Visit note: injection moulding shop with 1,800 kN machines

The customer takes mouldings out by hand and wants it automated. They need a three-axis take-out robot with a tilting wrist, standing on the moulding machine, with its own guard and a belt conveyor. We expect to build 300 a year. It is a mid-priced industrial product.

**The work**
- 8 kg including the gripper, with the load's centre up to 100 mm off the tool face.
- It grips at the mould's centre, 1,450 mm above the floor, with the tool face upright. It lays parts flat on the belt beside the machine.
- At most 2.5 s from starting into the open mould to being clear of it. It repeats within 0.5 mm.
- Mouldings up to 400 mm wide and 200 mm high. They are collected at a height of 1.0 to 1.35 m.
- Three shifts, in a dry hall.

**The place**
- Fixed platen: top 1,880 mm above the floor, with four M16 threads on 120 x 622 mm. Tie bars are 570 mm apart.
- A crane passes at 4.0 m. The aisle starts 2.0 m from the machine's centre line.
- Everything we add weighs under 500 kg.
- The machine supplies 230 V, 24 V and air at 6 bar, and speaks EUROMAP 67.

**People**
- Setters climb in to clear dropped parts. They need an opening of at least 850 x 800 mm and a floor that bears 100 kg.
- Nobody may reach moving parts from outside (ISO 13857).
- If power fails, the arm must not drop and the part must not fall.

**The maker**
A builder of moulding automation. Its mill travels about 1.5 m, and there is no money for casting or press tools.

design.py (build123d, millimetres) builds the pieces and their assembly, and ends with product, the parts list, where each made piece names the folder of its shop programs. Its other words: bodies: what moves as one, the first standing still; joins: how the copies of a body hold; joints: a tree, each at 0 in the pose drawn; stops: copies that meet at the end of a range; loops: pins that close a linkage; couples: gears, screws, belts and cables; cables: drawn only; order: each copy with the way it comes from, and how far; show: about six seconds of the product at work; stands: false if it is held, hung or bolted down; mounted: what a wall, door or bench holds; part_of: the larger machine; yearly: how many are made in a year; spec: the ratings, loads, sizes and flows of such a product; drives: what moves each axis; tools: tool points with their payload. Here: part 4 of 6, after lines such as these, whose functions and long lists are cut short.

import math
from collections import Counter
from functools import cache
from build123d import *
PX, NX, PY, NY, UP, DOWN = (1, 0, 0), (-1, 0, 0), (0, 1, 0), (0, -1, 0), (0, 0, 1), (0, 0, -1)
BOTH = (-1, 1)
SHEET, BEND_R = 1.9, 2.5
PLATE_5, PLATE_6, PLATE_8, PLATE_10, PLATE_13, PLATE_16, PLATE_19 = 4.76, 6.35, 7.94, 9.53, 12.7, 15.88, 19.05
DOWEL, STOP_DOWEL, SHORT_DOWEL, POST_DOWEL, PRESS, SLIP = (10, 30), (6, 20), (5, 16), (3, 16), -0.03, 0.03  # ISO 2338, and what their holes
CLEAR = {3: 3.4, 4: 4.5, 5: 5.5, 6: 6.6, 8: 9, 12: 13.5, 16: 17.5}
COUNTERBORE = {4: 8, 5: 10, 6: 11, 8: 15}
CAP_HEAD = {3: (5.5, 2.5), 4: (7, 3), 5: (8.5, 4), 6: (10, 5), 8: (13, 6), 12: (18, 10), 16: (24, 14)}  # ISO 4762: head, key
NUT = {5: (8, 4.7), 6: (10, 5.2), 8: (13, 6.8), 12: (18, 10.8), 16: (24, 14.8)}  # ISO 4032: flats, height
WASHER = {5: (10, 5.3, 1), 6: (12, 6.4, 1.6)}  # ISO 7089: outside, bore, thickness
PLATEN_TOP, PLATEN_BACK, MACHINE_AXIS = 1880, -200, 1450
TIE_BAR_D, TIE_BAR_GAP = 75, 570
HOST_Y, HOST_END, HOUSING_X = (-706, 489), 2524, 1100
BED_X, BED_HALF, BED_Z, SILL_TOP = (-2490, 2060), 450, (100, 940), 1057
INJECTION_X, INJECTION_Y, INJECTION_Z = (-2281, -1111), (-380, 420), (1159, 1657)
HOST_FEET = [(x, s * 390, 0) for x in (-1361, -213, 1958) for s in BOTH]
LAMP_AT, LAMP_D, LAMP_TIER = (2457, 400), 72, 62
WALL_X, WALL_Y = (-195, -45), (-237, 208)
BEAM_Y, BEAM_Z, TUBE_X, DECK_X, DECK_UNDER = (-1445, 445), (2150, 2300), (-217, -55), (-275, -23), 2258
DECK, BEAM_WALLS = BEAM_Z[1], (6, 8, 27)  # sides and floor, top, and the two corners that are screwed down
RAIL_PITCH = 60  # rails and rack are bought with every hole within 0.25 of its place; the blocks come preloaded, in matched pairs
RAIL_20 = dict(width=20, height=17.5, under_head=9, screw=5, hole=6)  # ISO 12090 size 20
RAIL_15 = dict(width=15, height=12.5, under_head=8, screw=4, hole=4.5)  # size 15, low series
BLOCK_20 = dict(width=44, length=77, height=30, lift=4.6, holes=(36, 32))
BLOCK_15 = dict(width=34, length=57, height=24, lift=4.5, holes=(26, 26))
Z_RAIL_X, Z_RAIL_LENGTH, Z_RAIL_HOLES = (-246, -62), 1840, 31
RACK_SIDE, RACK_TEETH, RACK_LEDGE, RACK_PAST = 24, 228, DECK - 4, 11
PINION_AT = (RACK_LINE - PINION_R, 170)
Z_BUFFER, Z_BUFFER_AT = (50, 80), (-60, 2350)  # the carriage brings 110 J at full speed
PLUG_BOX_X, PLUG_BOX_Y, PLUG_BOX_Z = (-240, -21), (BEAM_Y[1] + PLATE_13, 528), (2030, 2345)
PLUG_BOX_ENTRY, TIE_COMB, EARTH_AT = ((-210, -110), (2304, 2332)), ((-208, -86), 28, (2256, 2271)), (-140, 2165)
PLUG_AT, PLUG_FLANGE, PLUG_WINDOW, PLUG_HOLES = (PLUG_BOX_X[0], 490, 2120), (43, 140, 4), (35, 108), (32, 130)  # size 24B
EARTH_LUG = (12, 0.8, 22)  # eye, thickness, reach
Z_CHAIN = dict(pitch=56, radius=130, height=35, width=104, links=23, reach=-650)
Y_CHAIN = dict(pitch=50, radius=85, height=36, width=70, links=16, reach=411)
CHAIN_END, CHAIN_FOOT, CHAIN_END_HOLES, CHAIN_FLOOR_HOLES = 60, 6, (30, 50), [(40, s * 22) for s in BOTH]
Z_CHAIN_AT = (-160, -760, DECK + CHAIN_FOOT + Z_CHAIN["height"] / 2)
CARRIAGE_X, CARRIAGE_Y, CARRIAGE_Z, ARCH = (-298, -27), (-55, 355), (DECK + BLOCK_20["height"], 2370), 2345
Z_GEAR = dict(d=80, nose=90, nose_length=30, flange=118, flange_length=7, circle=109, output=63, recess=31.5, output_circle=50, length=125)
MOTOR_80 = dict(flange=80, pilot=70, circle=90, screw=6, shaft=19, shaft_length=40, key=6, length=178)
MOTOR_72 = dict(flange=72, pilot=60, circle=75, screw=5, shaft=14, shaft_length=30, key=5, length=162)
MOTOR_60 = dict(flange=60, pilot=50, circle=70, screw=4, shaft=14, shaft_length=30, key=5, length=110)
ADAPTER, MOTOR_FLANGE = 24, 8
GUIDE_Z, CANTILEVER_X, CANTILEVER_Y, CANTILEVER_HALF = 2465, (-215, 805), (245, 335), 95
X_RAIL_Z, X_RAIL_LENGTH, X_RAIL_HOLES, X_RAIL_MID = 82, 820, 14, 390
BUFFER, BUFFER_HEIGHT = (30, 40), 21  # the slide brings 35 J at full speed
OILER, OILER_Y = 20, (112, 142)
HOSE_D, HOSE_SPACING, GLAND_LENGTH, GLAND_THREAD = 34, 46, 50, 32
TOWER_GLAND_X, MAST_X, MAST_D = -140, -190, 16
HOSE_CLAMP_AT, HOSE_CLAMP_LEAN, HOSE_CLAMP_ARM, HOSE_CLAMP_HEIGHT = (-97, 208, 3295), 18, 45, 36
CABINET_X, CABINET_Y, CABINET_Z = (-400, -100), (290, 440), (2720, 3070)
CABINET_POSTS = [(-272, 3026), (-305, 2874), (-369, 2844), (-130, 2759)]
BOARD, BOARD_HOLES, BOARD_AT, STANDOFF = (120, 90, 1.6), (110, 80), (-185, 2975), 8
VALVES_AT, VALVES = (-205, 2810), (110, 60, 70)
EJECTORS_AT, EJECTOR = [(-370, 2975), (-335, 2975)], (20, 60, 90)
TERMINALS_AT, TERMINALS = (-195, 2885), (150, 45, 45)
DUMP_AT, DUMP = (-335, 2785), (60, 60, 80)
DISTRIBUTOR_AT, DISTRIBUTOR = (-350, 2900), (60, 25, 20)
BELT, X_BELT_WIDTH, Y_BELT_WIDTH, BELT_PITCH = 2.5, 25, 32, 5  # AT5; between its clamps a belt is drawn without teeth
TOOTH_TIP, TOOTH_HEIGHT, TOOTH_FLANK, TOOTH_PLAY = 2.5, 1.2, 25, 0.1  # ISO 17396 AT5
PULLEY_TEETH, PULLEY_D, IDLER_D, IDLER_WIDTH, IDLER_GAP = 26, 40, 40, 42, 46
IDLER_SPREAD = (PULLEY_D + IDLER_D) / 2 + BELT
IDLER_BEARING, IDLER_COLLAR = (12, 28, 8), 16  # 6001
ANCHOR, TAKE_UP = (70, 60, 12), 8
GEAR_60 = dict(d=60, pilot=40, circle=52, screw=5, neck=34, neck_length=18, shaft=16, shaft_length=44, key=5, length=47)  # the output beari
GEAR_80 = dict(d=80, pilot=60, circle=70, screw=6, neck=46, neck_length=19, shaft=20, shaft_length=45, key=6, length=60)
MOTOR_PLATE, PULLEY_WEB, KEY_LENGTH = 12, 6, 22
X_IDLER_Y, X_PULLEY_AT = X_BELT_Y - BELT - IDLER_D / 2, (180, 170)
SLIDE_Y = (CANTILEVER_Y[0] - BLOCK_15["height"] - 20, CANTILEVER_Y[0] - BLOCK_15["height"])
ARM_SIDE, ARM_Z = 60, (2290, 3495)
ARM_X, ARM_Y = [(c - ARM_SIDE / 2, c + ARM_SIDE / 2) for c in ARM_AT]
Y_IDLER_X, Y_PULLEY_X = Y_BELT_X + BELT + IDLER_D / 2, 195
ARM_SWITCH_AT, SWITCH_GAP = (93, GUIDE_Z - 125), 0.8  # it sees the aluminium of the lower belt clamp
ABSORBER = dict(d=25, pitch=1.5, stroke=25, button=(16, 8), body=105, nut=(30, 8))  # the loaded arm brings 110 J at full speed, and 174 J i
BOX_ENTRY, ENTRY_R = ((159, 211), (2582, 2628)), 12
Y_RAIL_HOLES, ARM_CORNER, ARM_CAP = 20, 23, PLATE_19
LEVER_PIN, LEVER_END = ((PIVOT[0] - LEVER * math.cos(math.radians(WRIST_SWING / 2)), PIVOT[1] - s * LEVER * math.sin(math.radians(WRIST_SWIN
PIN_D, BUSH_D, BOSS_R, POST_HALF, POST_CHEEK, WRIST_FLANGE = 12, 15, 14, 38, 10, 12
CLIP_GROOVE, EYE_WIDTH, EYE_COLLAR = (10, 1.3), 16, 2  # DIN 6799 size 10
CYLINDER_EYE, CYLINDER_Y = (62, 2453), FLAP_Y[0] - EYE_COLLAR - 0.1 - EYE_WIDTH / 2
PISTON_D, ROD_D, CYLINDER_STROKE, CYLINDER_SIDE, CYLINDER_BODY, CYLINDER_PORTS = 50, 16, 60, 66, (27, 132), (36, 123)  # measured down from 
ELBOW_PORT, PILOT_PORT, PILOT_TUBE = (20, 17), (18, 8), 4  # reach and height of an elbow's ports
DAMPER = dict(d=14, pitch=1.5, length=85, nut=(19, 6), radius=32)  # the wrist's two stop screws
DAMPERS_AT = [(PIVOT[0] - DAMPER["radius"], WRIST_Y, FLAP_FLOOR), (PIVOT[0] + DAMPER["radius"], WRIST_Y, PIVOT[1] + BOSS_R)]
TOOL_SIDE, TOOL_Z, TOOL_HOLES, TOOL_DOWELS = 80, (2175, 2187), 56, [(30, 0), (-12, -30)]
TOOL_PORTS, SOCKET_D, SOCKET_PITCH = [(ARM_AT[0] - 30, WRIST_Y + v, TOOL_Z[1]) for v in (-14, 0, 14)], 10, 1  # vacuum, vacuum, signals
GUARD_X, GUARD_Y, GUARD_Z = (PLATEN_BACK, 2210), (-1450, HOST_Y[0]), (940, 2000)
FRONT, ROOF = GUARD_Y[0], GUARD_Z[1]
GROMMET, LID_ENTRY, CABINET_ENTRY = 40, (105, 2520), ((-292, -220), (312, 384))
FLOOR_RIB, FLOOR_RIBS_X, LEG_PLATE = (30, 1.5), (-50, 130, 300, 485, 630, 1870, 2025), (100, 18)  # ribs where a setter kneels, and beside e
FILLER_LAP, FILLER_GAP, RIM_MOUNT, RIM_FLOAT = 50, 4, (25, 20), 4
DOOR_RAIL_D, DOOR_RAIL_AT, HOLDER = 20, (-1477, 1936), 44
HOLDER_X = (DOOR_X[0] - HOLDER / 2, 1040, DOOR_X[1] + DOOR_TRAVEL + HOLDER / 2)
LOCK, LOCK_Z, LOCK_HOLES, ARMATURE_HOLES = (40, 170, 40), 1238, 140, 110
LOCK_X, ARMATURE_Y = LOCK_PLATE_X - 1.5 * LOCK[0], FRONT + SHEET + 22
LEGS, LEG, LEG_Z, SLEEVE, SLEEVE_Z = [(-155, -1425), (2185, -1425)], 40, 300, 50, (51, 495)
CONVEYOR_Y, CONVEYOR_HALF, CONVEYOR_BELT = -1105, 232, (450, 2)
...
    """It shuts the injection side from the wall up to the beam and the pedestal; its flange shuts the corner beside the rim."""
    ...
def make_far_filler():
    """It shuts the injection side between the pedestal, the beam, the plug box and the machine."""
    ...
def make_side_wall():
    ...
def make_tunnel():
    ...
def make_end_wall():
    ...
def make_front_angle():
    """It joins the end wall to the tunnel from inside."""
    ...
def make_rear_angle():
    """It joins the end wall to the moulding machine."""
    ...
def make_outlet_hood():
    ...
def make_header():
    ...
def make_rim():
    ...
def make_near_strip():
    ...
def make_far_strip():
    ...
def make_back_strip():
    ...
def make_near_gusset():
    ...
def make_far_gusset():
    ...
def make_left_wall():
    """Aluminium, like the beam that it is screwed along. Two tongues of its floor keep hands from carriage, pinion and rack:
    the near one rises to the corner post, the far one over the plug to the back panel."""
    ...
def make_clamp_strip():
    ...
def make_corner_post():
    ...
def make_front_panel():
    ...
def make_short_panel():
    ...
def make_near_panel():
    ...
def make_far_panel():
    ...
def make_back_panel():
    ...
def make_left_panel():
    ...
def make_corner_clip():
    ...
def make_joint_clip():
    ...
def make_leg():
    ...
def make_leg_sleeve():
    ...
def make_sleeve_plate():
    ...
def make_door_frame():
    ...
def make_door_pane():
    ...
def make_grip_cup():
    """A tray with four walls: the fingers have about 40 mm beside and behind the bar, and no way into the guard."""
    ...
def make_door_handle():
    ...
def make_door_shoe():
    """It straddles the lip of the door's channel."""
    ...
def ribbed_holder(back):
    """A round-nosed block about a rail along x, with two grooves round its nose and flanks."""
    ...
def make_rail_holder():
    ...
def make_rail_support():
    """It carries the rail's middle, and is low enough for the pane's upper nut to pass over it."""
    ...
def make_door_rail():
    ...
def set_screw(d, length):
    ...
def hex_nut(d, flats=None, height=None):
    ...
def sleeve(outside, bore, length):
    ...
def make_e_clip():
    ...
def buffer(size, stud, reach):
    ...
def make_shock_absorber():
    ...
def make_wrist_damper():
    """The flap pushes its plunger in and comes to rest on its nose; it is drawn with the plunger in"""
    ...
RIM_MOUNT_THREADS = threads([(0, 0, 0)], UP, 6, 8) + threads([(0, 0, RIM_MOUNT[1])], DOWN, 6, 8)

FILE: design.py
def make_rim_mount():
    with BuildPart() as part:
        rods([(0, 0, 0)], UP, *RIM_MOUNT)
        bore(RIM_MOUNT_THREADS)
    return part.part


def make_rack_oiler():
    """Its felt wipes the tips of the rack's teeth."""
    side, tips, (low, top) = CARRIAGE_X[0], DECK_X[0] - RACK_SIDE - 0.2, CARRIAGE_Z
    with BuildPart() as part, about(CARRIAGE):
        prism("y", [(side - OILER, RACK_LEDGE + 1, 4), (tips, RACK_LEDGE + 1), (tips, low), (side, low), (side, top - 4), (side - OILER, top - 4, 4)], OILER_Y)
        OILER_SCREWS.clear()
    return part.part


def make_tie_comb():
    (x, depth, z), face = TIE_COMB, PLUG_BOX_Y[0] + SHEET
    with BuildPart() as part, about(BEAM):
        block(x, (face, face + depth), z)
        for lane in row(Z_CHAIN_AT[0], 10, 9):
            block(around(lane, 2), (face + depth - 8, face + depth), z, CUT)
        COMB_SCREWS.clear(sunk=depth)
    return part.part


def make_gland():
    with BuildPart() as part:
        turned([(0, -12), (GLAND_THREAD / 2, -12), (GLAND_THREAD / 2, 0), (19, 0), (19, 14), (21, 16), (21, GLAND_LENGTH, 2), (0, GLAND_LENGTH)])
        prism("z", hexagon(40), (0, 10))
        drill([(0, 0, -12)], UP, 27, GLAND_LENGTH)
        drill([(0, 0, GLAND_LENGTH)], DOWN, HOSE_D + 1, 30)
    return part.part


def make_grommet():
    r = GROMMET / 2
    with BuildPart() as part:
        turned([(r - 3, -2), (r + 2, -2), (r + 2, 0), (r, 0), (r, SHEET), (r + 2, SHEET), (r + 2, SHEET + 2), (r - 3, SHEET + 2)])
    return part.part


def edge_guard(axis, window, thick):
    """A U-profile round the edge of a cable window."""
    def rim(out):
        return corners(*((a - out, b + out) for a, b in window), ENTRY_R + out)

    with BuildPart() as part:
        prism(axis, rim(2), (-2, thick + 2), voids=[rim(-2)])
        prism(axis, rim(3), (0, thick), CUT, voids=[rim(0)])
    return part.part


def make_cable_clip():
    side, height = CABLE_CLIP
    with BuildPart() as part:
        prism("z", corners(around(0, side / 2), around(0, side / 2), 2), (0, 1.5))
        prism("x", corners(around(0, 5.5), (1.5, height), 2), around(0, 5), voids=[corners(around(0, 3.8), (2.2, height - 1.2), 1)])
    return part.part


def make_earth_lug():
    eye, thick, reach = EARTH_LUG
    with BuildPart() as part:
        turned(tube_profile(eye, 6.4, thick))
        block((4, reach), around(0, 2), (0, thick))
        rods([(reach - 10, 0, 3)], PX, 5.6, 10)
    return part.part


def make_levelling_foot():
    with BuildPart() as part:
        turned([(0, 0), (21, 0), (21, 7, 2), (9, 13), (6, 13), (6, 80), (0, 80)])
        prism("z", hexagon(14), (13, 20))
    return part.part


# ================================================================ guides
def rail_section(size, play=0):
    half, top = size["width"] / 2 + play, size["height"]
    side = [(half, 0), (half, 0.3 * top + play), (half - 2, 0.42 * top + play), (half - 2, 0.6 * top - play), (half, 0.72 * top - play), (half, top - 1 + play), (half - 1, top + play)]
    return side + [(-y, z) for y, z in side[::-1]]


def profile_rail(size, length, count):
    holes = [(u, 0, size["under_head"]) for u in row(0, RAIL_PITCH, count)]
    with BuildPart() as part:
        prism("x", rail_section(size), around(0, length / 2))
        drill(holes, DOWN, size["hole"], size["under_head"])
        drill(holes, UP, CAP_HEAD[size["screw"]][0] + 1, size["height"])
    return part.part


def block_threads(size, rail):
    return threads([(*h, size["height"]) for h in block_holes(size)], DOWN, rail["screw"], 6)


def runner_block(size, rail):
    half, reach = size["width"] / 2, size["length"] / 2
    with BuildPart() as part:
        prism("x", corners(around(0, half), (size["lift"], size["height"]), 1), around(0, reach - 9))
        prism("x", corners(around(0, half - 1), (size["lift"], size["height"] - 1), 3), around(0, reach))
        prism("x", rail_section(rail, 0.03), around(0, reach), CUT)
        bore(block_threads(size, rail))
    return part.part


# ================================================================ motors, gearboxes and belts
ENCODER, HUB_WALL, HUB_SCREW, FIT = 26, 8, 12, 0.05


def bore(tapped):
    for t in tapped:
        way = t["to"] - t["from"]
        drill([t["from"]], way, t["d"], way.length)


def loosely(profile):
    """The room in which a stepped shaft turns."""
    rises = [b[0] - a[0] for a, b in zip(profile, profile[1:])]
    return [(r and r + FIT, z - math.copysign(FIT, rises[k - k % 2])) for k, (r, z) in enumerate(profile)]


def stepped(*steps):
    """(radius, z) of a shaft from its (diameter, from, to) steps, lowest first."""
    return [(0, steps[0][1]), *((d / 2, z) for d, *span in steps for z in span), (0, steps[-1][2])]


def rotor_profile(size):
    end = size["length"] - ENCODER
    return stepped((size["shaft"], -size["shaft_length"], 18), (0.55 * size["flange"], 18, end - 14), (12, end - 14, end + 10))


def motor_plugs(size):
    """The mouth of the power plug, and the middle of the encoder's."""
    return [(-size["flange"] / 2 - 18, 0, z) for z in (size["length"] // 4, size["length"] - 34)]


def servo_motor(size):
    half, length, notch = size["flange"] / 2, size["length"], size["circle"] / math.sqrt(8) - size["screw"]
    quarter = [(half, notch, 2), (notch, notch, size["screw"]), (notch, half, 2)]
    section = [(u * c - v * s, u * s + v * c, r) for c, s in ((1, 0), (0, 1), (-1, 0), (0, -1)) for u, v, r in quarter]
    ((x, _, low), _), cap = motor_plugs(size), min(half - 2, size["circle"] / 2 - size["screw"])
    with BuildPart() as part:
        prism("z", corners(around(0, half), around(0, half), 4), (0, MOTOR_FLANGE))
        prism("z", section, (MOTOR_FLANGE, length - 12))
        turned([(0, -3), (size["pilot"] / 2 - 0.02, -3), (size["pilot"] / 2 - 0.02, 0), (notch, 0), (notch, length - 12), (cap, length - 12), (cap, length, 3), (0, length)])
        rods([(-half, 0, length - 62), (-half, 0, length - 34)], NX, 16, 18)
        rods([(x, 0, low)], UP, 24, length - 50 - low)
        rods([(x, 0, length - 44)], UP, 20, 42)
        turned(loosely(rotor_profile(size)), CUT)
        drill([(*h, 0) for h in ring(size["circle"])], UP, CLEAR[size["screw"]], MOTOR_FLANGE)
    return part.part


def shaft(profile):
    with BuildPart() as part:
        turned(profile)
    return part.part


def servo_rotor(size):
    with BuildPart() as part:
        turned(rotor_profile(size))
        shaft_key(size)
    return part.part


def input_profile(gear, motor):
    face = gear["length"] + ADAPTER
    floor = face - motor["shaft_length"] - 5
    return stepped((12, gear["length"] / 2 + 3 * FIT, floor), (motor["shaft"] + 2 * HUB_WALL, floor, face - 5))


def output_profile(gear):
    top = gear["length"] / 2
    if "nose" in gear:
        return stepped((gear["output"], -gear["nose_length"] - 2, -18), (gear["output"] + 8, -18, 0), (gear["output"] - 4, 0, top))
    return stepped((gear["shaft"], -gear["shaft_length"], 12), (0.62 * gear["d"], 12, top))


def gearbox_threads(gear, motor):
    front = [] if "nose" in gear else threads([(*h, 0) for h in ring(gear["circle"])], UP, gear["screw"], 12)
    return front + threads([(*h, gear["length"] + ADAPTER) for h in ring(motor["circle"])], DOWN, motor["screw"], 15)


def gearbox_case(gear, motor):
    length, half = gear["length"], max(gear["d"], motor["flange"]) / 2
    with BuildPart() as part:
        rods([(0, 0, 0)], UP, gear["d"], length)
        prism("z", corners(around(0, half), around(0, half), 4), (length, length + ADAPTER))
        if "nose" in gear:
            rods([(0, 0, 0)], DOWN, gear["nose"] - 0.04, gear["nose_length"])
            rods([(0, 0, 0)], UP, gear["flange"], gear["flange_length"])
            drill([(*h, 0) for h in ring(gear["circle"], 0)], UP, CLEAR[5], gear["flange_length"])
        else:
            rods([(0, 0, 0)], DOWN, gear["pilot"] - 0.04, 3)
            rods([(0, 0, 0)], DOWN, gear["neck"], gear["neck_length"])
        turned(loosely(output_profile(gear)), CUT)
        turned(loosely(input_profile(gear, motor)), CUT)
        drill([(0, 0, length / 2)], UP, 12 + 2 * FIT, length / 2 + ADAPTER)
        drill([(0, 0, length + ADAPTER)], DOWN, motor["shaft"] + HUB_WALL, 6)
        drill([(0, 0, length + ADAPTER)], DOWN, motor["pilot"], 3.5)
        drill([(0, 0, length + ADAPTER - HUB_SCREW)], NX, 8, half)
        bore(gearbox_threads(gear, motor))
    return part.part


def input_threads(gear, motor):
    return threads([(-motor["shaft"] / 2 - HUB_WALL, 0, gear["length"] + ADAPTER - HUB_SCREW)], PX, 6, HUB_WALL + 1)


def gearbox_input(gear, motor):
    with BuildPart() as part:
        turned(input_profile(gear, motor))
        drill([(0, 0, gear["length"] + ADAPTER)], DOWN, motor["shaft"], motor["shaft_length"] + 1)
        with Locations((0, 0, gear["length"] + ADAPTER)):
            shaft_key(motor, CUT, 0.02)
        bore(input_threads(gear, motor))
    return part.part


def output_threads(gear):
    if "nose" in gear:
        return threads([(*h, -gear["nose_length"] - 2) for h in ring(gear["output_circle"])], UP, 6, 13)
    return threads([(0, 0, -gear["shaft_length"])], UP, gear["screw"], 13)


def shaft_key(unit, mode=ADD, play=0):
    """DIN 6885 parallel key of a motor or gearbox, or its way in the hub."""
    end, key = -unit["shaft_length"], unit["key"]
    block((unit["shaft"] / 2 - key / 2, unit["shaft"] / 2 + 0.4 * key + 10 * play), around(0, key / 2 + play), (end, 0) if play else (end + 1, end + 1 + KEY_LENGTH), mode)


def gearbox_output(gear):
    with BuildPart() as part:
        turned(output_profile(gear))
        if "nose" in gear:
            drill([(0, 0, -gear["nose_length"] - 2)], UP, gear["recess"], 5)
        else:
            shaft_key(gear)
        bore(output_threads(gear))
    return part.part


def belt_pulley(gear, depth, width):
    (low, high), r = around(-depth, width / 2 + 1), PULLEY_D / 2
    with BuildPart() as part:
        turned([(0, low - 1.5), (r + 3, low - 1.5), (r + 3, low), (r, low), (r, high), (r + 3, high), (r + 3, high + 1.5), (0, high + 1.5)])
        with PolarLocations(r, PULLEY_TEETH):
            prism("z", [(-1.2, -1.25), (0.2, -1.9), (0.2, 1.9), (-1.2, 1.25)], (low, high), CUT)
        drill([(0, 0, 0)], DOWN, gear["shaft"] + 0.02, gear["shaft_length"])
        shaft_key(gear, CUT, 0.02)
        drill([(0, 0, 0)], DOWN, CLEAR[gear["screw"]], 2 - low)
        drill([(0, 0, -gear["shaft_length"] - PULLEY_WEB)], DOWN, COUNTERBORE[gear["screw"]], width)
    return part.part


def belt_run(length, width):
    """The belt between its clamps, with its teeth in both anchors; it is drawn straight past the idlers"""
    tips, back = ANCHOR[2], ANCHOR[2] + BELT
    near = [p for x in ANCHOR_TEETH for p in tooth_side(x, TOOTH_TIP, tips)] + tooth_side(ANCHOR_TEETH[-1] + BELT_PITCH, TOOTH_TIP, tips)[:2]
    side = [(near[0][0], back), *near]
    with BuildPart() as part:
        prism("y", side + [(length - x, z) for x, z in side[::-1]], around(0, width / 2))
    return part.part


def belt_loop(reach, depth, width):
    """The same belt where it leaves its run, round both idlers and the pulley."""
    inner, outer, top = PULLEY_D / 2, PULLEY_D / 2 + BELT, reach + IDLER_D / 2 - 0.1
    with BuildPart() as part:
        with BuildSketch(Plane.XY.offset(-depth)):
            with Locations(*((s * IDLER_SPREAD, reach) for s in BOTH)):
                Circle(IDLER_D / 2 + BELT)
                Circle(IDLER_D / 2, mode=CUT)
            Polygon(*(p[:2] for p in corners(around(0, IDLER_SPREAD), (reach, top))), align=None, mode=Mode.INTERSECT)
            Circle(outer)
            Rectangle(2 * outer, reach, align=(Align.CENTER, Align.MIN))
            Circle(inner, mode=CUT)
            Rectangle(2 * inner, reach, align=(Align.CENTER, Align.MIN), mode=CUT)
        extrude(amount=width / 2, both=True)
    return part.part


# ================================================================ energy chains
CHAIN_CHEEK, CHAIN_PIN, CHAIN_BAR = 6, 12, 3


def chain_eyes(chain, x, reach, inner):
    """The round ends of both cheeks: the inner ones carry the pins, the outer ones the holes."""
    r, half, leaf = chain["height"] / 2, chain["width"] / 2, CHAIN_CHEEK / 2 - 0.1
    tip = x - math.copysign(r, reach)
    for s in BOTH:
        face = s * (half - CHAIN_CHEEK if inner else half - leaf)
        prism("y", [(x + reach, -r), (tip, -r, r), (tip, r, r), (x + reach, r)], (face, face + s * leaf))
        rods([(x, face, 0)], (0, s, 0), CHAIN_PIN + 0.2 * (not inner), CHAIN_CHEEK - 0.3 * inner, ADD if inner else CUT)


def chain_cheeks(chain, span):
    for s in BOTH:
        block(span, (s * chain["width"] / 2, s * (chain["width"] / 2 - CHAIN_CHEEK)), around(0, chain["height"] / 2))


def chain_link(chain):
    pitch, r, inside = chain["pitch"], chain["height"] / 2, chain["width"] / 2 - CHAIN_CHEEK
    with BuildPart() as part:
        chain_cheeks(chain, (r + 0.4, pitch - r - 0.4))
        chain_eyes(chain, 0, r + 1, False)
        chain_eyes(chain, pitch, -r - 1, True)
        for s, gap in ((-1, 4), (1, 8)):
            block((r + 0.4, pitch - r - 0.4), around(0, inside), (s * r, s * (r - CHAIN_BAR)))
            block((gap, pitch - gap), around(0, inside - 0.5), (s * r, s * (r - CHAIN_BAR)))
    return part.part


def chain_bracket(chain, way):
    """way is -1 at the fixed end and +1 at the moving one. The traverse chain stands on its floor, the upright one hangs by a cheek."""
    r, half = chain["height"] / 2, chain["width"] / 2
    span = (way * (r + 2), way * CHAIN_END)
    with BuildPart() as part:
        chain_cheeks(chain, (way * (r + 0.4), span[1]))
        chain_eyes(chain, 0, way * (r + 1), way < 0)
        if chain is Z_CHAIN:
            block(span, around(0, half), (-r - CHAIN_FOOT, 2 - r))
            drill([(way * u, v, 2 - r) for u, v in CHAIN_FLOOR_HOLES], DOWN, CLEAR[5], CHAIN_FOOT + 2)
        else:
            block(span, around(0, half), (-r, CHAIN_BAR - r))
            drill([(way * u, half, 0) for u in CHAIN_END_HOLES], NY, CLEAR[4], CHAIN_CHEEK)
            drill([(way * u, -half, 0) for u in CHAIN_END_HOLES], PY, COUNTERBORE[4], CHAIN_CHEEK)
        for lane in row(0, 10, chain["width"] // 10 - 2):
            block((way * (CHAIN_END - 8), span[1]), around(lane, 2), (-r - CHAIN_FOOT, 0), CUT)  # comb that the cables are tied to
    return part.part


# ================================================================ pneumatics and electrics
PISTON, CHAMBER_TOP, ROD_THREAD, ROD_EYE, ROD_NUT = 13, -44, (12, 1.25, 22), 50, (19, 6)
WRIST_STROKE = math.dist(CYLINDER_EYE, LEVER_END) - CYLINDER_REACH
RESERVE = (CYLINDER_STROKE - WRIST_STROKE) / 2  # the piston stays this far off each cap, so the stop screws set both angles
ROD_SHOULDER = ROD_EYE + ROD_NUT[1] + 2 - CYLINDER_REACH
PORT_THREADS = threads([(0, -CYLINDER_SIDE / 2, -down) for down in CYLINDER_PORTS], PY, 10, 7, 1)
ROD_EYE_THREADS = threads([(0, 0, ROD_EYE)], DOWN, ROD_THREAD[0], ROD_THREAD[2], ROD_THREAD[1])


def cylinder_eye():
    rods([(0, -EYE_WIDTH / 2, 0)], PY, 30, EYE_WIDTH)
    drill([(0, -EYE_WIDTH / 2, 0)], PY, PIN_D + 0.01, EYE_WIDTH)


def make_cylinder_barrel():
    """Its two reed switches lie flush in the slots beside the ports."""
    half, (top, low) = CYLINDER_SIDE / 2, (-down for down in CYLINDER_BODY)
    with BuildPart() as part:
        prism("z", corners(around(0, half), around(0, half), 12), (low, top + 9))
        for s in BOTH:
            block(around(s * 16, 2.5), (-half, 5 - half), (low, top), CUT)
        block(around(0, 12), around(0, EYE_WIDTH / 2), (top, 0))
        cylinder_eye()
        drill([(0, 0, CHAMBER_TOP)], DOWN, PISTON_D, PISTON + CYLINDER_STROKE)
        drill([(0, 0, CHAMBER_TOP)], DOWN, ROD_D + 0.1, -low)
        bore(PORT_THREADS)
    return part.part


def make_cylinder_rod():
    top, (thread, _, length) = CHAMBER_TOP - RESERVE, ROD_THREAD
    with BuildPart() as part:
        turned(stepped((thread, ROD_SHOULDER - length, ROD_SHOULDER), (ROD_D, ROD_SHOULDER, top - PISTON), (PISTON_D - 0.1, top - PISTON, top)))
    return part.part


def make_rod_eye():
    """Turning the rod in it centres the stroke between the stop screws."""
    with BuildPart() as part:
        turned(stepped((EYE_WIDTH - 1, 8, 20), (19, 20, ROD_EYE)))
        cylinder_eye()
        bore(ROD_EYE_THREADS)
    return part.part


def make_elbow():
    """Its check valve lets air out only while the pilot port is under pressure. The branch off the inlet feeds the other elbow's pilot port."""
    (reach, height), (short, low) = ELBOW_PORT, PILOT_PORT
    with BuildPart() as part:
        turned(stepped((10, -6, 0), (13, 0, 24)))
        rods([(0, 0, height)], PX, 11, reach)
        drill([(reach, 0, height)], NX, 6.2, 12)
        for way, z in ((Vector(NY), height), (Vector(PX), low)):
            rods([(0, 0, z)], way, 9, short)
            drill([way * short + (0, 0, z)], -way, PILOT_TUBE + 0.2, 10)
    return part.part


def make_vacuum_fitting():
    with BuildPart() as part:
        turned(stepped((5, -5, 0), (10, 0, 18)))
        drill([(0, 0, 18)], DOWN, 6.2, 14)
        drill([(0, 0, 18)], DOWN, 2.5, 23)
    return part.part


def make_tool_socket():
    """It is screwed in from above, and the gripper's plug enters it from below."""
    thick = TOOL_Z[1] - TOOL_Z[0]
    with BuildPart() as part:
        turned(stepped((SOCKET_D, 1 - thick, 0), (12, 0, 3), (9, 3, 18)))
        prism("z", hexagon(10), (3, 8))
        drill([(0, 0, -thick)], UP, 8, 9)
        block((3, 4.2), around(0, 0.6), (2 - thick, 9 - thick))
    return part.part


SENSOR = (ARM_Y[1] + SWITCH_GAP, SLIDE_Y[1] + 12)


def make_arm_switch():
    with BuildPart() as part:
        rods([(0, 0, 0)], UP, 12, SENSOR[1] - SENSOR[0])
    return part.part


def fitting_threads(across, up):
    return threads([(s * across, s * up, 0) for s in BOTH], UP, 4, 10)


def sliced_block(size, slices, across, up):
    """A unit on the cabinet's back wall: a base, and its valves or terminals side by side."""
    width, depth, height = size
    with BuildPart() as part:
        block(around(0, width / 2), around(0, height / 2), (0, 0.4 * depth))
        for x in row(0, (width - 4) / slices, slices):
            prism("x", corners(around(0, height / 2 - 4), (0.3 * depth, depth), 2), around(x, (width - 4) / slices / 2 - 0.5))
        bore(fitting_threads(across, up))
    return part.part

def make_plug():
    """Heavy-duty connector, size 24B, with its hood."""
    (wide, long, thick), half = PLUG_FLANGE, 60
    with BuildPart() as part:
        prism("z", corners(around(0, wide / 2), around(0, long / 2), 4), (0, thick))
        prism("z", corners(around(0, wide / 2), around(0, half), 4), (thick, 27))
        prism("x", [(-half, 27), (half, 27), (half, 83, 6), (20 - half, 83, 10), (-half, 60, 6)], around(0, wide / 2 - 1))
        prism("z", corners(around(0, PLUG_WINDOW[0] / 2 - 1), around(0, PLUG_WINDOW[1] / 2 - 1), 3), (-12, 0))
        drill([(s * PLUG_HOLES[0] / 2, t * PLUG_HOLES[1] / 2, 0) for s in BOTH for t in BOTH], UP, CLEAR[4], thick)
    return part.part


BUTTON_THREAD, START_BUTTON = 22, 24


def push_button(head, height):
    with BuildPart() as part:
        turned([(0, -40), (10, -40), (10, -14), (BUTTON_THREAD / 2, -14), (BUTTON_THREAD / 2, 0), (14.5, 0), (14.5, 6), (head / 2, 7), (head / 2, height, 2), (0, height)])
    return part.part


def lock_threads(holes):
    return threads([(0, v, 0) for v in row(0, holes, 2)], UP, 5, 12)


def lock_half(width, length, holes):
    """The magnet of the guard lock, or its armature."""
    with BuildPart() as part:
        prism("z", corners(around(0, width / 2), around(0, length / 2), 4), (0, LOCK[2]))
        bore(lock_threads(holes))
    return part.part


def wall_box(size, collar=0):
    """It has a seam at its lid, and a collar for its button or else a blanked entry underneath."""
    depth, width, height = size
    shape, inside = (corners(around(0, width / 2 - less), around(0, height / 2 - less), 6 - less) for less in (0, 3))
    with BuildPart() as part:
        prism("z", shape, (0, depth))
        fillet(part.edges().group_by(Axis.Z)[-1], 2)
        prism("z", shape, (depth - 15, depth - 14), CUT, voids=[corners(around(0, width / 2 - 1), around(0, height / 2 - 1), 5)])
        prism("z", inside, (12, depth - 3), CUT)
        if collar:
            turned([(r, depth + z) for r, z in tube_profile(collar + 12, collar, 8)])
        else:
            rods([(0, -height / 2, 30)], NY, 26, 8)
        drill([(0, 0, 0)], UP, 20, 12)
        bore(fitting_threads(0, 22))
    return part.part


# ================================================================ conveyor
SHELL_HALF, AXLE_END = CONVEYOR_HALF - 2, CONVEYOR_HALF + PLATE_8 - 0.5
AXLE_THREADS = [t for s in BOTH for t in threads([(0, 0, s * AXLE_END)], (0, 0, -s), 6, 16)]
DRUM_ELBOW = (-10, 0, AXLE_END + 8)


def roller_axle(driven):
    """A driven axle has the drum motor's stator and gearing in its middle, and the cable's elbow at its far end."""
    inside, middle = SHELL_HALF - 15.1, 60 if driven else 28
    with BuildPart() as part:
        turned(stepped((20, -AXLE_END, -inside), (26, -inside, -110), (middle, -110, 110), (26, 110, inside), (20, inside, AXLE_END)))
        for s, t in ((s, t) for s in BOTH for t in BOTH):
            block(around(0, 11), (s * 7, s * 11), (t * CONVEYOR_HALF, t * AXLE_END), CUT)
        bore(AXLE_THREADS[:1] if driven else AXLE_THREADS)
        if driven:
            rods([(0, 0, AXLE_END)], UP, 13, 14)
            rods([DRUM_ELBOW], PX, 10, -DRUM_ELBOW[0])
    return part.part


def make_roller_shell():
    with BuildPart() as part:
        turned(tube_profile(ROLLER_D, 20.1, 2 * SHELL_HALF))
        drill([(0, 0, 15)], UP, ROLLER_D - 5, 2 * (SHELL_HALF - 15))
    return part.part


def make_conveyor_belt():
    width, thick = CONVEYOR_BELT
    with BuildPart() as part:
        with BuildSketch(Plane.XZ):
            SlotCenterToCenter(ROLLER_X[1] - ROLLER_X[0], ROLLER_D + 2 * thick)
            SlotCenterToCenter(ROLLER_X[1] - ROLLER_X[0], ROLLER_D, mode=CUT)
        extrude(amount=width / 2, both=True)
    return part.part


# ================================================================ the moulding machine that carries the robot
TIE_BARS = [(-10, s * (TIE_BAR_GAP + TIE_BAR_D) / 2, MACHINE_AXIS + t * (TIE_BAR_GAP + TIE_BAR_D) / 2) for s in BOTH for t in BOTH]
HOST_HOLES = [t for screws in (PLATEN_SCREWS, FLOOR_TO_HOST, SIDE_TO_HOST, END_TO_HOST, FAR_STRIP_SCREWS, BACK_STRIP_SCREWS, *GUSSET_SCREWS, *FILLERS_TO_HOST) for t in screws.threads()]
CABINET_END, CABINET_SEAM, BULGE_FRONT, BULGE_END = -1414, 948, -690, -30
FLAP_X, LID_SEAM, OPERATOR_DOOR_Y, OPERATOR_WINDOW = (-1354, -1100), 1584, (490, 560), ((0, 950), (1150, 1850))
PUMP_X, PUMP_Y, STUB_AT, STUB_END = (2130, 2290), (170, 330), (HOST_Y[0] - 30, 968), 2407


def make_machine_bed():
    front, low, top = -BED_HALF, *BED_Z
    with BuildPart() as part:
        block(BED_X, around(0, BED_HALF), BED_Z)
        block((BED_X[0], PLATEN_BACK), around(0, BED_HALF), (top, SILL_TOP))
        block((CABINET_END, BULGE_END), (BULGE_FRONT, front), (82, top))
        block((CABINET_END, PLATEN_BACK), (BULGE_FRONT, front), (top, SILL_TOP - 5))
        block((716, 1150), (-640, front), (90, 737))
        block((-2100, -1250), around(20, 260), (SILL_TOP, INJECTION_Z[0]))
        block((BED_X[1] - 90, BED_X[1]), around(0, BED_HALF - 50), (low + 40, top), CUT)
        block((BED_X[0], CABINET_END), (front, front + 6), around(CABINET_SEAM, 2.5), CUT)
        block((CABINET_END, PLATEN_BACK), (BULGE_FRONT, BULGE_FRONT + 6), around(top, 2), CUT)
        block((716, 1150), (-640, -634), around(700, 1.5), CUT)
        for x in row(-1761, 94, 4):
            prism("y", [(x - 37, 1030), (x - 37, 965, 28), (x + 37, 965, 28), (x + 37, 1030)], (front, front + 150), CUT)
        prism("y", corners((1274, 1325), (230, 338), 8), (front, front + 150), CUT)
        drill([(x, BULGE_FRONT, 135) for x in (-1307, -1016, -723, -224, -166)], PY, 30, 120)
        rods([(-2420, front, 905), (-1965, front, 760), (-1965, front, 710)], NY, 30, 5)
        rods([*((x, BULGE_FRONT, z) for x in (-1360, -90) for z in (230, 870)), *((x, -640, z) for x in (735, 1131) for z in (180, 600)),
              *((x, front, z) for x in (180, 550) for z in (150, 540))], NY, 16, 4)
    return part.part


def make_machine_foot():
    with BuildPart() as part:
        prism("z", corners(around(0, 80), around(0, 80), 10), (10, 28))
        turned([(0, 28), (62, 28), (24, 48), (15, 48), (15, BED_Z[0]), (0, BED_Z[0])])
        prism("z", hexagon(46), (58, 78))
    return part.part


def make_machine_pad():
    with BuildPart() as part:
        prism("z", corners(around(0, 80), around(0, 80), 10), (0, 10))
    return part.part


def make_injection_cover():
    front = INJECTION_Y[0]
    with BuildPart() as part:
        block(INJECTION_X, INJECTION_Y, INJECTION_Z)
        block(FLAP_X, (front - 4, front + 14), (INJECTION_Z[0], LID_SEAM - 6))
        block((INJECTION_X[1] - 30, INJECTION_X[1]), (front + 14, INJECTION_Y[1] - 14), (INJECTION_Z[0], LID_SEAM), CUT)
        block(INJECTION_X, (front, front + 6), around(LID_SEAM, 2), CUT)
        block(around(FLAP_X[0], 3), (front - 4, front + 8), (INJECTION_Z[0], LID_SEAM), CUT)
        for z in row(1350, 66, 5):
            block(around(FLAP_X[0] + 12, 5), (front - 4, front + 12), around(z, 16), CUT)
        for x, length in ((-1292, 30), (-1228, 62), (-1160, 30)):
            for z in (1185, 1265):
                block(around(x, length / 2), (front - 4, front + 12), around(z, 4), CUT)
    return part.part


def make_injection_unit():
    face = INJECTION_X[1] - 30
    with BuildPart() as part:
        block((face, face + 16), (INJECTION_Y[0] + 14, INJECTION_Y[1] - 14), (INJECTION_Z[0], LID_SEAM))
        prism("x", corners(around(0, 110), around(MACHINE_AXIS, 110), 30), (face + 16, PLATEN_BACK))
        rods([(face + 16, s * 190, 1240) for s in BOTH], PX, 55, PLATEN_BACK - face - 16)
        block((face + 16, face + 110), (-190, -110), (1390, 1520))
        rods([(face + 60, -190, z) for z in (1420, 1490)], NY, 36, 50)
    return part.part


def make_clamp_frame():
    """The fixed and the moving platen, and the fixed frame of the mould room, whose lintel over the operator's gate carries the rear fence."""
    (rear, _), low, span = HOST_Y, BED_Z[1], (PLATEN_BACK, HOUSING_X)
    with BuildPart() as part:
        prism("x", corners(around(0, 410), (low, PLATEN_TOP), 30), (PLATEN_BACK, -10))
        prism("x", corners(around(0, 410), (SILL_TOP - 20, PLATEN_TOP - 20), 30), (800, 1000))
        block((800, 1000), around(0, 420), (low, SILL_TOP))
        block(span, (rear, -410), (low, SILL_TOP))
        block(span, (410, OPERATOR_DOOR_Y[0]), (low, SILL_TOP))
        block((PLATEN_BACK, PLATEN_BACK + 60), (rear, -380), (low, ROOF - 125))
        block((PLATEN_BACK, PLATEN_BACK + 60), (rear, -420), (low, ROOF))
        block((960, HOUSING_X), (rear, OPERATOR_DOOR_Y[0]), (ROOF - 50, ROOF))
        block((PLATEN_BACK, PLATEN_BACK + 60), (380, OPERATOR_DOOR_Y[1]), (low, ROOF - 125))
        block((PLATEN_BACK, PLATEN_BACK + 60), (420, OPERATOR_DOOR_Y[1]), (low, ROOF))
        block(span, OPERATOR_DOOR_Y, (ROOF - 50, ROOF))
        drill(TIE_BARS, PX, TIE_BAR_D, HOUSING_X)
        bore(HOST_HOLES)
    return part.part


def make_operator_gate():
    """It slides toward the clamp, under the lintel."""
    with BuildPart() as part:
        prism("y", corners((PLATEN_BACK + 60, HOUSING_X), (BED_Z[1], ROOF - 56)), OPERATOR_DOOR_Y, voids=[corners(*OPERATOR_WINDOW, 10)])
    return part.part


def make_gate_window():
    with BuildPart() as part:
        prism("y", corners(*OPERATOR_WINDOW, 10), (OPERATOR_DOOR_Y[1] - 8, OPERATOR_DOOR_Y[1]))
    return part.part


def make_platen_face():
    grid = [(0, y, MACHINE_AXIS + z) for y in row(0, 70, 8) for z in row(0, 35, 16) if 105 < math.hypot(y, z) < 330 and abs(z) > 30]
    with BuildPart() as part:
        block((-10, 0), around(0, 318), around(MACHINE_AXIS, 318))
        drill(TIE_BARS, PX, TIE_BAR_D, 10)
        drill(grid, NX, 14, 10)
        with Locations(frame((0, 0, MACHINE_AXIS), PX)):
            turned([(0, 0), (62, 0), (62, 6), (42, 6), (42, 50, 6), (20, 62), (20, 85), (12, 85), (12, 110, 5), (0, 110)])
    return part.part


def make_clamp_housing():
    low = BED_Z[1]
    with BuildPart() as part:
        block((HOUSING_X, HOST_END), HOST_Y, (SILL_TOP, ROOF))
        block((HOUSING_X, HOST_END - 26), HOST_Y, (low, SILL_TOP))
        block(around(1860, 2), HOST_Y, (ROOF - 6, ROOF), CUT)
        block((GUARD_X[1] + 10, HOST_END), (HOST_Y[0], HOST_Y[0] + 6), around(SILL_TOP, 2), CUT)
        block(around(HOST_END - 20, 1.5), (HOST_Y[0], HOST_Y[0] + 6), (SILL_TOP, ROOF), CUT)
        block((HOST_END - 20, HOST_END), (HOST_Y[0], HOST_Y[0] + 12), around(1504, 4), CUT)
        rods([(HOST_END - 54, HOST_Y[0], z) for z in (958, 1023)], NY, 14, 4)
        bore(HOST_HOLES)
    return part.part


def make_machine_fittings():
    """The end plate under the housing, the lubricator's head and the bracket that carries it."""
    with BuildPart() as part:
        block((BED_X[1], HOST_END - 35), (BED_HALF - 14, BED_HALF), (775, BED_Z[1]))
        block((BED_X[1], PUMP_X[0] + 20), (PUMP_Y[1] - 10, BED_HALF), (660, 790))
        prism("z", corners(PUMP_X, PUMP_Y, 14), (660, 792))
    return part.part


def make_oil_tank():
    with BuildPart() as part:
        prism("z", corners(PUMP_X, PUMP_Y, 24), (470, 660))
    return part.part


def make_gate_holder():
    with BuildPart() as part:
        ribbed_holder(HOST_Y[0] - STUB_AT[0])
    return part.part


def make_lamp_base():
    with BuildPart() as part:
        turned(stepped((LAMP_D - 12, 0, 20), (LAMP_D, 20, 80)))
    return part.part


def rod(d, length):
    return shaft(stepped((d, 0, length)))


# ================================================================ assembly
def seats(piece):
    """Where every copy of a screw, nut or washer sits."""
    def depth(s):
        return s.grip + (WASHER[s.d][2] if s.washer and piece == s.nut else 0)

    return [frame(p, -s.way) if s.piece == piece else frame(p + s.way * depth(s), s.way) for s in Screws.sets if piece in (s.piece, s.nut, s.washer) for p in s.seats]


DRIVES = ((Z_DRIVE, Z_GEAR, MOTOR_80), (X_DRIVE, GEAR_60, MOTOR_60), (Y_DRIVE, GEAR_80, MOTOR_72))
HUB_SCREWS = [p * frame((-motor["shaft"] / 2 - 6, 0, gear["length"] + ADAPTER - HUB_SCREW), NX) for p, gear, motor in DRIVES]


def dowel_places(size, *sets):
    """Each dowel stands half in either piece."""
    return [frame(Vector(p) - Vector(way) * size[1] / 2, way) for points, way in sets for p in points]


DOWELS = dowel_places(DOWEL, (BEAM_DOWELS, UP), (CANTILEVER_DOWELS, UP), (HOUSING_DOWELS, PY), (GUIDE_BAR_DOWELS, PY), (BRACKET_DOWEL, PY))
STOP_DOWELS = dowel_places(STOP_DOWEL, (RACK_DOWEL, UP), (X_STOP_DOWELS, PY), (X_DATUM_DOWELS, PY))
SHORT_DOWELS = dowel_places(SHORT_DOWEL, (FLAP_DOWELS, UP))
X_BELT_LENGTH, Y_BELT_LENGTH = CANTILEVER_X[1] - CANTILEVER_X[0] - TAKE_UP, ARM_Z[1] - ARM_Z[0] - TAKE_UP
CLIPS = [*(WRIST_PIN * frame((0, 0, s * (PIVOT_GROOVE + 0.05)), (0, 0, s), PX) for s in BOTH), *(p * Pos(0, 0, EYE_GROOVE + 0.05) for p in EYE_PINS)]
END_WALL = [frame((GUARD_X[1], *at), PX, PY) for at in (JUNCTION_AT, START_BOX_AT)]
BACK_WALL = [frame((x, CABINET_Y[1] - SHEET, z), NY, PX) for x, z in (VALVES_AT, TERMINALS_AT, *EJECTORS_AT, DUMP_AT, DISTRIBUTOR_AT)]
EARTH_LUGS = [frame(s.at(EARTH_LUG[1])[0], -s.way, way) for s, way in ((BEAM_EARTH, DOWN), (FLOOR_EARTH, PY))]
LAMP = [Pos(*LAMP_AT, ROOF + 80 + k * LAMP_TIER) for k in range(4)]


def copies(places, piece):
    return [place * piece for place in places]


if __name__ == "__main__":
    assembly = Compound(children=[
        make_machine_bed(),  # Machine bed-1
        *copies([Pos(p) for p in HOST_FEET], make_machine_foot()),  # Machine foot
        *copies([Pos(p) for p in HOST_FEET], make_machine_pad()),  # Machine pad
        make_injection_cover(),  # Injection cover-1
        make_injection_unit(),  # Injection unit-1
        make_clamp_frame(),  # Clamp frame-1
        make_operator_gate(),  # Operator gate-1
        make_gate_window(),  # Gate window-1
        make_platen_face(),  # Platen face-1
        *copies([frame(p, PX) for p in TIE_BARS], rod(TIE_BAR_D, HOUSING_X - TIE_BARS[0][0])),  # Tie bar
        make_clamp_housing(),  # Clamp housing-1
        make_machine_fittings(),  # Lubricator-1
        make_oil_tank(),  # Oil tank-1
        Pos(STUB_END - HOLDER / 2, *STUB_AT) * make_gate_holder(),  # Gate holder-1
        frame((GUARD_X[1] + 2, *STUB_AT), PX) * rod(DOOR_RAIL_D, STUB_END - HOLDER - GUARD_X[1] - 2),  # Gate rail-1
        Pos(*LAMP_AT, ROOF) * make_lamp_base(),  # Lamp base-1
        LAMP[0] * rod(LAMP_D, LAMP_TIER),  # Green lamp-1
        LAMP[1] * rod(LAMP_D, LAMP_TIER),  # Yellow lamp-1
        LAMP[2] * rod(LAMP_D, LAMP_TIER),  # Red lamp-1
        LAMP[3] * rod(LAMP_D, 8),  # Lamp cap-1

        Pos(PEDESTAL) * make_pedestal_foot(),  # Pedestal foot-1
        Pos(PEDESTAL) * make_pedestal_head(),  # Pedestal head-1
        Pos(PEDESTAL) * make_pedestal_web(),  # Pedestal web-1
        *copies([Pos(PEDESTAL) * Pos(0, y, 0) for y in WALL_Y], make_pedestal_wall()),  # Pedestal wall
        *copies([Pos(PEDESTAL) * Pos(x, 0, 0) for x in (WALL_X[0], WALL_X[1] - PLATE_10)], make_pedestal_strut()),  # Pedestal strut
        Pos(BEAM) * make_beam(),  # Beam-1
        Pos(BEAM) * make_rack(),  # Rack-1
        Pos(BEAM) * make_chain_tray(),  # Chain tray-1
        Pos(BEAM) * make_cable_duct(),  # Cable duct-1
        Pos(BEAM) * make_plug_box(),  # Plug box-1
        Pos(BEAM) * make_tie_comb(),  # Tie comb-1
        frame(PLUG_AT, NX, NY) * make_plug(),  # Robot plug-1
        *copies([Pos(BEAM[0], 0, DECK) * p for p in END_PLATES], make_end_plate()),  # End plate
        Pos(BEAM) * make_end_cover(),  # End cover-1
        Pos(BEAM) * make_rim_bracket(),  # Rim bracket-1
        *copies([Pos(at) for at in RIM_MOUNTS], make_rim_mount()),  # Rim mount
        *copies(EARTH_LUGS, make_earth_lug()),  # Earth lug
        *copies(Z_RAILS, profile_rail(RAIL_20, Z_RAIL_LENGTH, Z_RAIL_HOLES)),  # Z rail
        *copies(Z_BUFFERS, buffer(Z_BUFFER, 8, 12)),  # Z buffer
        Z_CHAIN_START * chain_bracket(Z_CHAIN, -1),  # Z chain foot-1
        *copies(Z_LINKS, chain_link(Z_CHAIN)),  # Z chain link
        Z_CHAIN_TIP * chain_bracket(Z_CHAIN, 1),  # Z chain head-1

        Pos(CARRIAGE) * make_carriage(),  # Carriage-1
        *copies(Z_BLOCKS + Y_BLOCKS, runner_block(BLOCK_20, RAIL_20)),  # Large block
        Pos(CARRIAGE) * make_z_drive_foot(),  # Z drive foot-1
        Pos(CARRIAGE) * make_z_drive_plate(),  # Z drive plate-1
        Z_DRIVE * gearbox_case(Z_GEAR, MOTOR_80),  # Z gearbox-1
        Z_DRIVE * gearbox_input(Z_GEAR, MOTOR_80),  # Z gear input-1
        Z_DRIVE * gearbox_output(Z_GEAR),  # Z gear output-1
        Z_MOTOR * servo_motor(MOTOR_80),  # Z motor-1
        Z_MOTOR * servo_rotor(MOTOR_80),  # Z rotor-1
        Pos(*PINION_AT, PINION_FLANGE[1]) * make_pinion_shaft(),  # Pinion shaft-1
        Pos(CARRIAGE) * make_rack_oiler(),  # Rack oiler-1
        Pos(SLIDE) * make_cantilever(),  # Cantilever-1
        *copies([Pos(0, SLIDE[1], 0) * p for p in CANTILEVER_CAPS], make_cantilever_cap()),  # Cantilever cap
        *copies(X_RAILS, profile_rail(RAIL_15, X_RAIL_LENGTH, X_RAIL_HOLES)),  # X rail
        *copies(X_STOPS, make_x_stop()),  # X stop
        *copies(X_BUFFERS, buffer(BUFFER, 8, 12)),  # Buffer
        *copies(ANCHORS, make_belt_anchor()),  # Belt anchor
        *copies([p * Pos(0, 0, ANCHOR[2] + BELT) for p in ANCHORS], make_clamp_plate()),  # Clamp plate
        ANCHORS[0] * belt_run(X_BELT_LENGTH, X_BELT_WIDTH),  # X belt-1
        Pos(CARRIAGE) * make_tower(),  # Tower-1
        Pos(CARRIAGE) * make_tower_lid(),  # Tower lid-1
        Pos(CARRIAGE) * make_chain_hood(),  # Chain hood-1
        *copies(GLANDS, make_gland()),  # Hose gland
        *copies([p * Pos(0, 0, -SHEET - 6) for p in GLANDS], hex_nut(GLAND_THREAD, 38, 6)),  # Gland nut
        Pos(CARRIAGE) * make_mast_post(),  # Mast post-1
        Pos(MAST_PATH[0]) * make_mast(),  # Mast-1
        MAST_FOOT * hex_nut(16),  # Nut M16-1
        HOSE_CLAMP * make_hose_clamp(),  # Hose clamp-1
        HOSE_CLAMP * frame((-HOSE_CLAMP_ARM, -MAST_D / 2 - 12, 0), NY) * set_screw(6, 12),  # Set screw M6x12-1
        Pos(CARRIAGE) * make_cabinet_stand(),  # Cabinet stand-1
        Pos(CARRIAGE) * make_cabinet(),  # Cabinet-1
        Pos(CARRIAGE) * make_cabinet_floor(),  # Cabinet floor-1
        Pos(CARRIAGE) * make_cabinet_door(),  # Cabinet door-1
        *copies([frame((x, CABINET_Y[0] + SHEET, z), PY) for x, z in CABINET_POSTS], make_cabinet_post()),  # Cabinet post
        *copies([BOARD_PLACE * Pos(*h, -STANDOFF) for h in BOARD_SPOTS], sleeve(4.2, 3, STANDOFF)),  # Standoff
        BOARD_PLACE * make_io_board(),  # IO board-1
        BACK_WALL[0] * sliced_block(VALVES, 3, 45, 0),  # Valve terminal-1
        BACK_WALL[1] * sliced_block(TERMINALS, 12, 45, 0),  # Terminal strip-1
        *copies(BACK_WALL[2:4], sliced_block(EJECTOR, 1, 0, 30)),  # Vacuum ejector
        BACK_WALL[4] * sliced_block(DUMP, 2, 0, 30),  # Dump valve-1
        BACK_WALL[5] * sliced_block(DISTRIBUTOR, 4, 20, 0),  # Air distributor-1

        Pos(SLIDE) * make_slide_plate(),  # Slide plate-1
        *copies(X_BLOCKS, runner_block(BLOCK_15, RAIL_15)),  # Small block
        Pos(SLIDE) * make_guide_bar(),  # Guide bar-1
        Pos(SLIDE) * make_drive_housing(),  # Drive housing-1
        Pos(SLIDE) * make_idler_bracket(),  # Idler bracket-1
        Pos(SLIDE) * make_idler_bridge(),  # Idler bridge-1
        *copies(ABSORBERS, make_shock_absorber()),  # Shock absorber
        *copies(ABSORBER_SEATS, hex_nut(ABSORBER["d"], *ABSORBER["nut"])),  # Absorber nut
        *copies(IDLERS, make_idler_axle()),  # Idler axle
        *copies([p * Pos(0, 0, (IDLER_GAP + IDLER_WIDTH) / 2) for p in IDLERS], make_idler_collar()),  # Idler collar
        *copies([p * Pos(0, 0, IDLER_BEARING[2]) for p in IDLER_BEARINGS[::2]], make_idler_spacer()),  # Idler spacer
        *copies([p * Pos(0, 0, (IDLER_GAP - IDLER_WIDTH) / 2) for p in IDLERS], make_idler_roller()),  # Idler roller
        *copies(IDLER_BEARINGS, sleeve(17.1, IDLER_BEARING[0], IDLER_BEARING[2])),  # Inner ring
        *copies(IDLER_BEARINGS, sleeve(IDLER_BEARING[1], 17.2, IDLER_BEARING[2])),  # Outer ring
        Pos(SLIDE) * make_x_motor_plate(),  # X motor plate-1
        X_DRIVE * gearbox_case(GEAR_60, MOTOR_60),  # X gearbox-1
        X_DRIVE * gearbox_input(GEAR_60, MOTOR_60),  # X gear input-1
        X_DRIVE * gearbox_output(GEAR_60),  # X gear output-1
        X_DRIVE * belt_pulley(GEAR_60, X_BELT_DEPTH, X_BELT_WIDTH),  # X pulley-1
        X_DRIVE * belt_loop(X_IDLER_Y - X_PULLEY_AT[1], X_BELT_DEPTH, X_BELT_WIDTH),  # X belt loop-1
        X_MOTOR * servo_motor(MOTOR_60),  # X motor-1
        X_MOTOR * servo_rotor(MOTOR_60),  # X rotor-1
        Pos(SLIDE) * make_y_motor_plate(),  # Y motor plate-1
        Y_DRIVE * gearbox_case(GEAR_80, MOTOR_72),  # Y gearbox-1
        Y_DRIVE * gearbox_input(GEAR_80, MOTOR_72),  # Y gear input-1
        Y_DRIVE * gearbox_output(GEAR_80),  # Y gear output-1
        Y_DRIVE * belt_pulley(GEAR_80, Y_BELT_DEPTH, Y_BELT_WIDTH),  # Y pulley-1
        Y_DRIVE * Rot(0, 0, 180) * belt_loop(Y_PULLEY_X - Y_IDLER_X, Y_BELT_DEPTH, Y_BELT_WIDTH),  # Y belt loop-1
        Y_MOTOR * servo_motor(MOTOR_72),  # Y motor-1
        Y_MOTOR * servo_rotor(MOTOR_72),  # Y rotor-1
        *copies(HUB_SCREWS, set_screw(6, 6)),  # Set screw M6x6
        frame((ARM_SWITCH_AT[0], SENSOR[0], ARM_SWITCH_AT[1]), PY) * make_arm_switch(),  # Arm switch-1
        *copies([frame((ARM_SWITCH_AT[0], y, ARM_SWITCH_AT[1]), way, UP) for y, way in zip(SLIDE_Y, (NY, PY))], hex_nut(12, 18, 6)),  # Switch nut
        *copies([Pos(p) for p in BOX_SCREWS.at(BOX_SCREWS.grip)], make_box_spacer()),  # Box spacer
        Pos(SLIDE) * make_box_frame(),  # Box frame-1
        Pos(SLIDE) * make_box_cover(),  # Box cover-1
        Y_CHAIN_START * chain_bracket(Y_CHAIN, -1),  # Y chain foot-1
        *copies(Y_LINKS, chain_link(Y_CHAIN)),  # Y chain link
        Y_CHAIN_TIP * chain_bracket(Y_CHAIN, 1),  # Y chain head-1

        Pos(ARM) * make_arm(),  # Arm-1
        Y_RAIL * profile_rail(RAIL_20, ARM_Z[1] - ARM_Z[0], Y_RAIL_HOLES),  # Y rail-1
        ANCHORS[2] * belt_run(Y_BELT_LENGTH, Y_BELT_WIDTH),  # Y belt-1
        Pos(ARM) * make_arm_cap(),  # Arm cap-1
        Pos(ARM) * make_shoe_plate(),  # Shoe plate-1
        Pos(ARM) * make_chain_shoe(),  # Chain shoe-1
        CYLINDER * make_cylinder_barrel(),  # Wrist cylinder-1
        CYLINDER * make_cylinder_rod(),  # Piston rod-1
        *copies(ELBOWS, make_elbow()),  # Throttle elbow
        CYLINDER * Pos(0, 0, -CYLINDER_REACH) * make_rod_eye(),  # Rod eye-1
        CYLINDER * Pos(0, 0, ROD_EYE - CYLINDER_REACH) * hex_nut(ROD_THREAD[0], *ROD_NUT),  # Rod nut-1
        Pos(ARM) * make_cylinder_bracket(),  # Cylinder bracket-1
        *copies(EYE_PINS, make_eye_pin()),  # Eye pin
        Pos(WRIST) * make_wrist_post(),  # Wrist post-1
        *copies([Pos(WRIST) * frame((0, s * POST_HALF, 0), (0, s, 0)) for s in BOTH], make_wrist_bush()),  # Wrist bush
        Pos(WRIST) * make_wrist_flap(),  # Wrist flap-1
        WRIST_PIN * make_wrist_pin(),  # Wrist pin-1
        *copies([Pos(at) for at in DAMPERS_AT], make_wrist_damper()),  # Wrist damper
        *copies([frame((*at[:2], ARM_Z[0] - WRIST_FLANGE), DOWN, PY) for at in DAMPERS_AT], hex_nut(DAMPER["d"], *DAMPER["nut"])),  # Damper nut
        *copies(CLIPS, make_e_clip()),  # Retaining clip
        Pos(WRIST) * make_tool_plate(),  # Tool plate-1
        *copies([Pos(p) for p in TOOL_PORTS[:2]], make_vacuum_fitting()),  # Vacuum fitting
        Pos(TOOL_PORTS[2]) * make_tool_socket(),  # Tool socket-1

        Pos(GUARD) * make_guard_floor(),  # Guard floor-1
        *copies([Pos(x, 0, GUARD_Z[0] + SHEET) for x in FLOOR_RIBS_X], make_floor_rib()),  # Floor rib
        *copies([frame((*at, GUARD_Z[0] + SHEET), UP, way) for at, way in zip(LEGS, (PX, PY))], make_leg_plate()),  # Leg plate
        Pos(GUARD) * make_side_filler(),  # Side filler-1
        Pos(GUARD) * make_far_filler(),  # Far filler-1
        Pos(GUARD) * make_side_wall(),  # Side wall-1
        Pos(GUARD) * make_tunnel(),  # Tunnel-1
        Pos(GUARD) * make_end_wall(),  # End wall-1
        Pos(GUARD) * make_front_angle(),  # Front angle-1
        Pos(GUARD) * make_rear_angle(),  # Rear angle-1
        Pos(GUARD) * make_outlet_hood(),  # Outlet hood-1
        Pos(GUARD) * make_header(),  # Header-1
        Pos(GUARD) * make_rim(),  # Rim-1
        Pos(GUARD) * make_near_strip(),  # Near strip-1
        Pos(GUARD) * make_far_strip(),  # Far strip-1
        Pos(GUARD) * make_back_strip(),  # Back strip-1
        Pos(GUARD) * make_near_gusset(),  # Near gusset-1
        Pos(GUARD) * make_far_gusset(),  # Far gusset-1
        Pos(BEAM) * make_left_wall(),  # Left wall-1
        Pos(BEAM) * make_clamp_strip(),  # Clamp strip-1
        Pos(BEAM) * make_corner_post(),  # Corner post-1
        Pos(GUARD) * make_front_panel(),  # Front panel-1
        Pos(GUARD) * make_short_panel(),  # Short panel-1
        Pos(GUARD) * make_near_panel(),  # Near panel-1
        Pos(GUARD) * make_far_panel(),  # Far panel-1
        Pos(GUARD) * make_back_panel(),  # Back panel-1
        Pos(GUARD) * make_left_panel(),  # Left panel-1
        *copies(CORNER_CLIPS, make_corner_clip()),  # Corner clip
        Pos(GUARD) * make_joint_clip(),  # Joint clip-1
        *copies([Pos(at) for at in LEGS], make_leg()),  # Leg
        *copies([Pos(at) for at in LEGS], make_leg_sleeve()),  # Leg sleeve
        *copies([Pos(at) for at in LEGS], make_sleeve_plate()),  # Sleeve plate
        *copies([Pos(at) for at in LEGS], make_levelling_foot()),  # Levelling foot
        *copies([Pos(*at, SLEEVE_Z[0] - PLATE_13 - NUT[12][1]) for at in LEGS], hex_nut(12)),  # Nut M12
        BUTTONS[0] * push_button(24, 10),  # White button-1
        BUTTONS[1] * push_button(24, 10),  # Blue button-1
        BUTTONS[2] * push_button(36, 24),  # Stop button-1
        *copies([p * Pos(0, 0, -SHEET - 6) for p in BUTTONS], hex_nut(BUTTON_THREAD, 27, 6)),  # Button nut
        frame((LOCK_X, FRONT + SHEET, LOCK_Z), PY, NX) * lock_half(*LOCK[:2], LOCK_HOLES),  # Door interlock-1
        END_WALL[0] * wall_box(JUNCTION),  # Junction box-1
        END_WALL[1] * wall_box(START_BOX, START_BUTTON + 0.5),  # Start box-1
        END_WALL[1] * Pos(0, 0, START_BOX[0]) * rod(START_BUTTON, 10),  # Start button-1
        *copies(HOLDERS, make_rail_holder()),  # Rail holder
        RAIL_SUPPORT * make_rail_support(),  # Rail support-1
        *copies([p * frame((0, 0, -DOOR_RAIL_D / 2 - 16), DOWN) for p in HOLDERS], set_screw(6, 16)),  # Set screw M6x16
        frame((HOLDER_X[0] - HOLDER / 2, *DOOR_RAIL_AT), PX) * make_door_rail(),  # Door rail-1
        Pos(GUARD) * make_door_shoe(),  # Door shoe-1
        Pos(DOOR) * make_door_frame(),  # Door frame-1
        Pos(GUARD) * make_door_pane(),  # Door pane-1
        Pos(DOOR) * make_grip_cup(),  # Grip cup-1
        Pos(DOOR) * make_door_handle(),  # Door handle-1
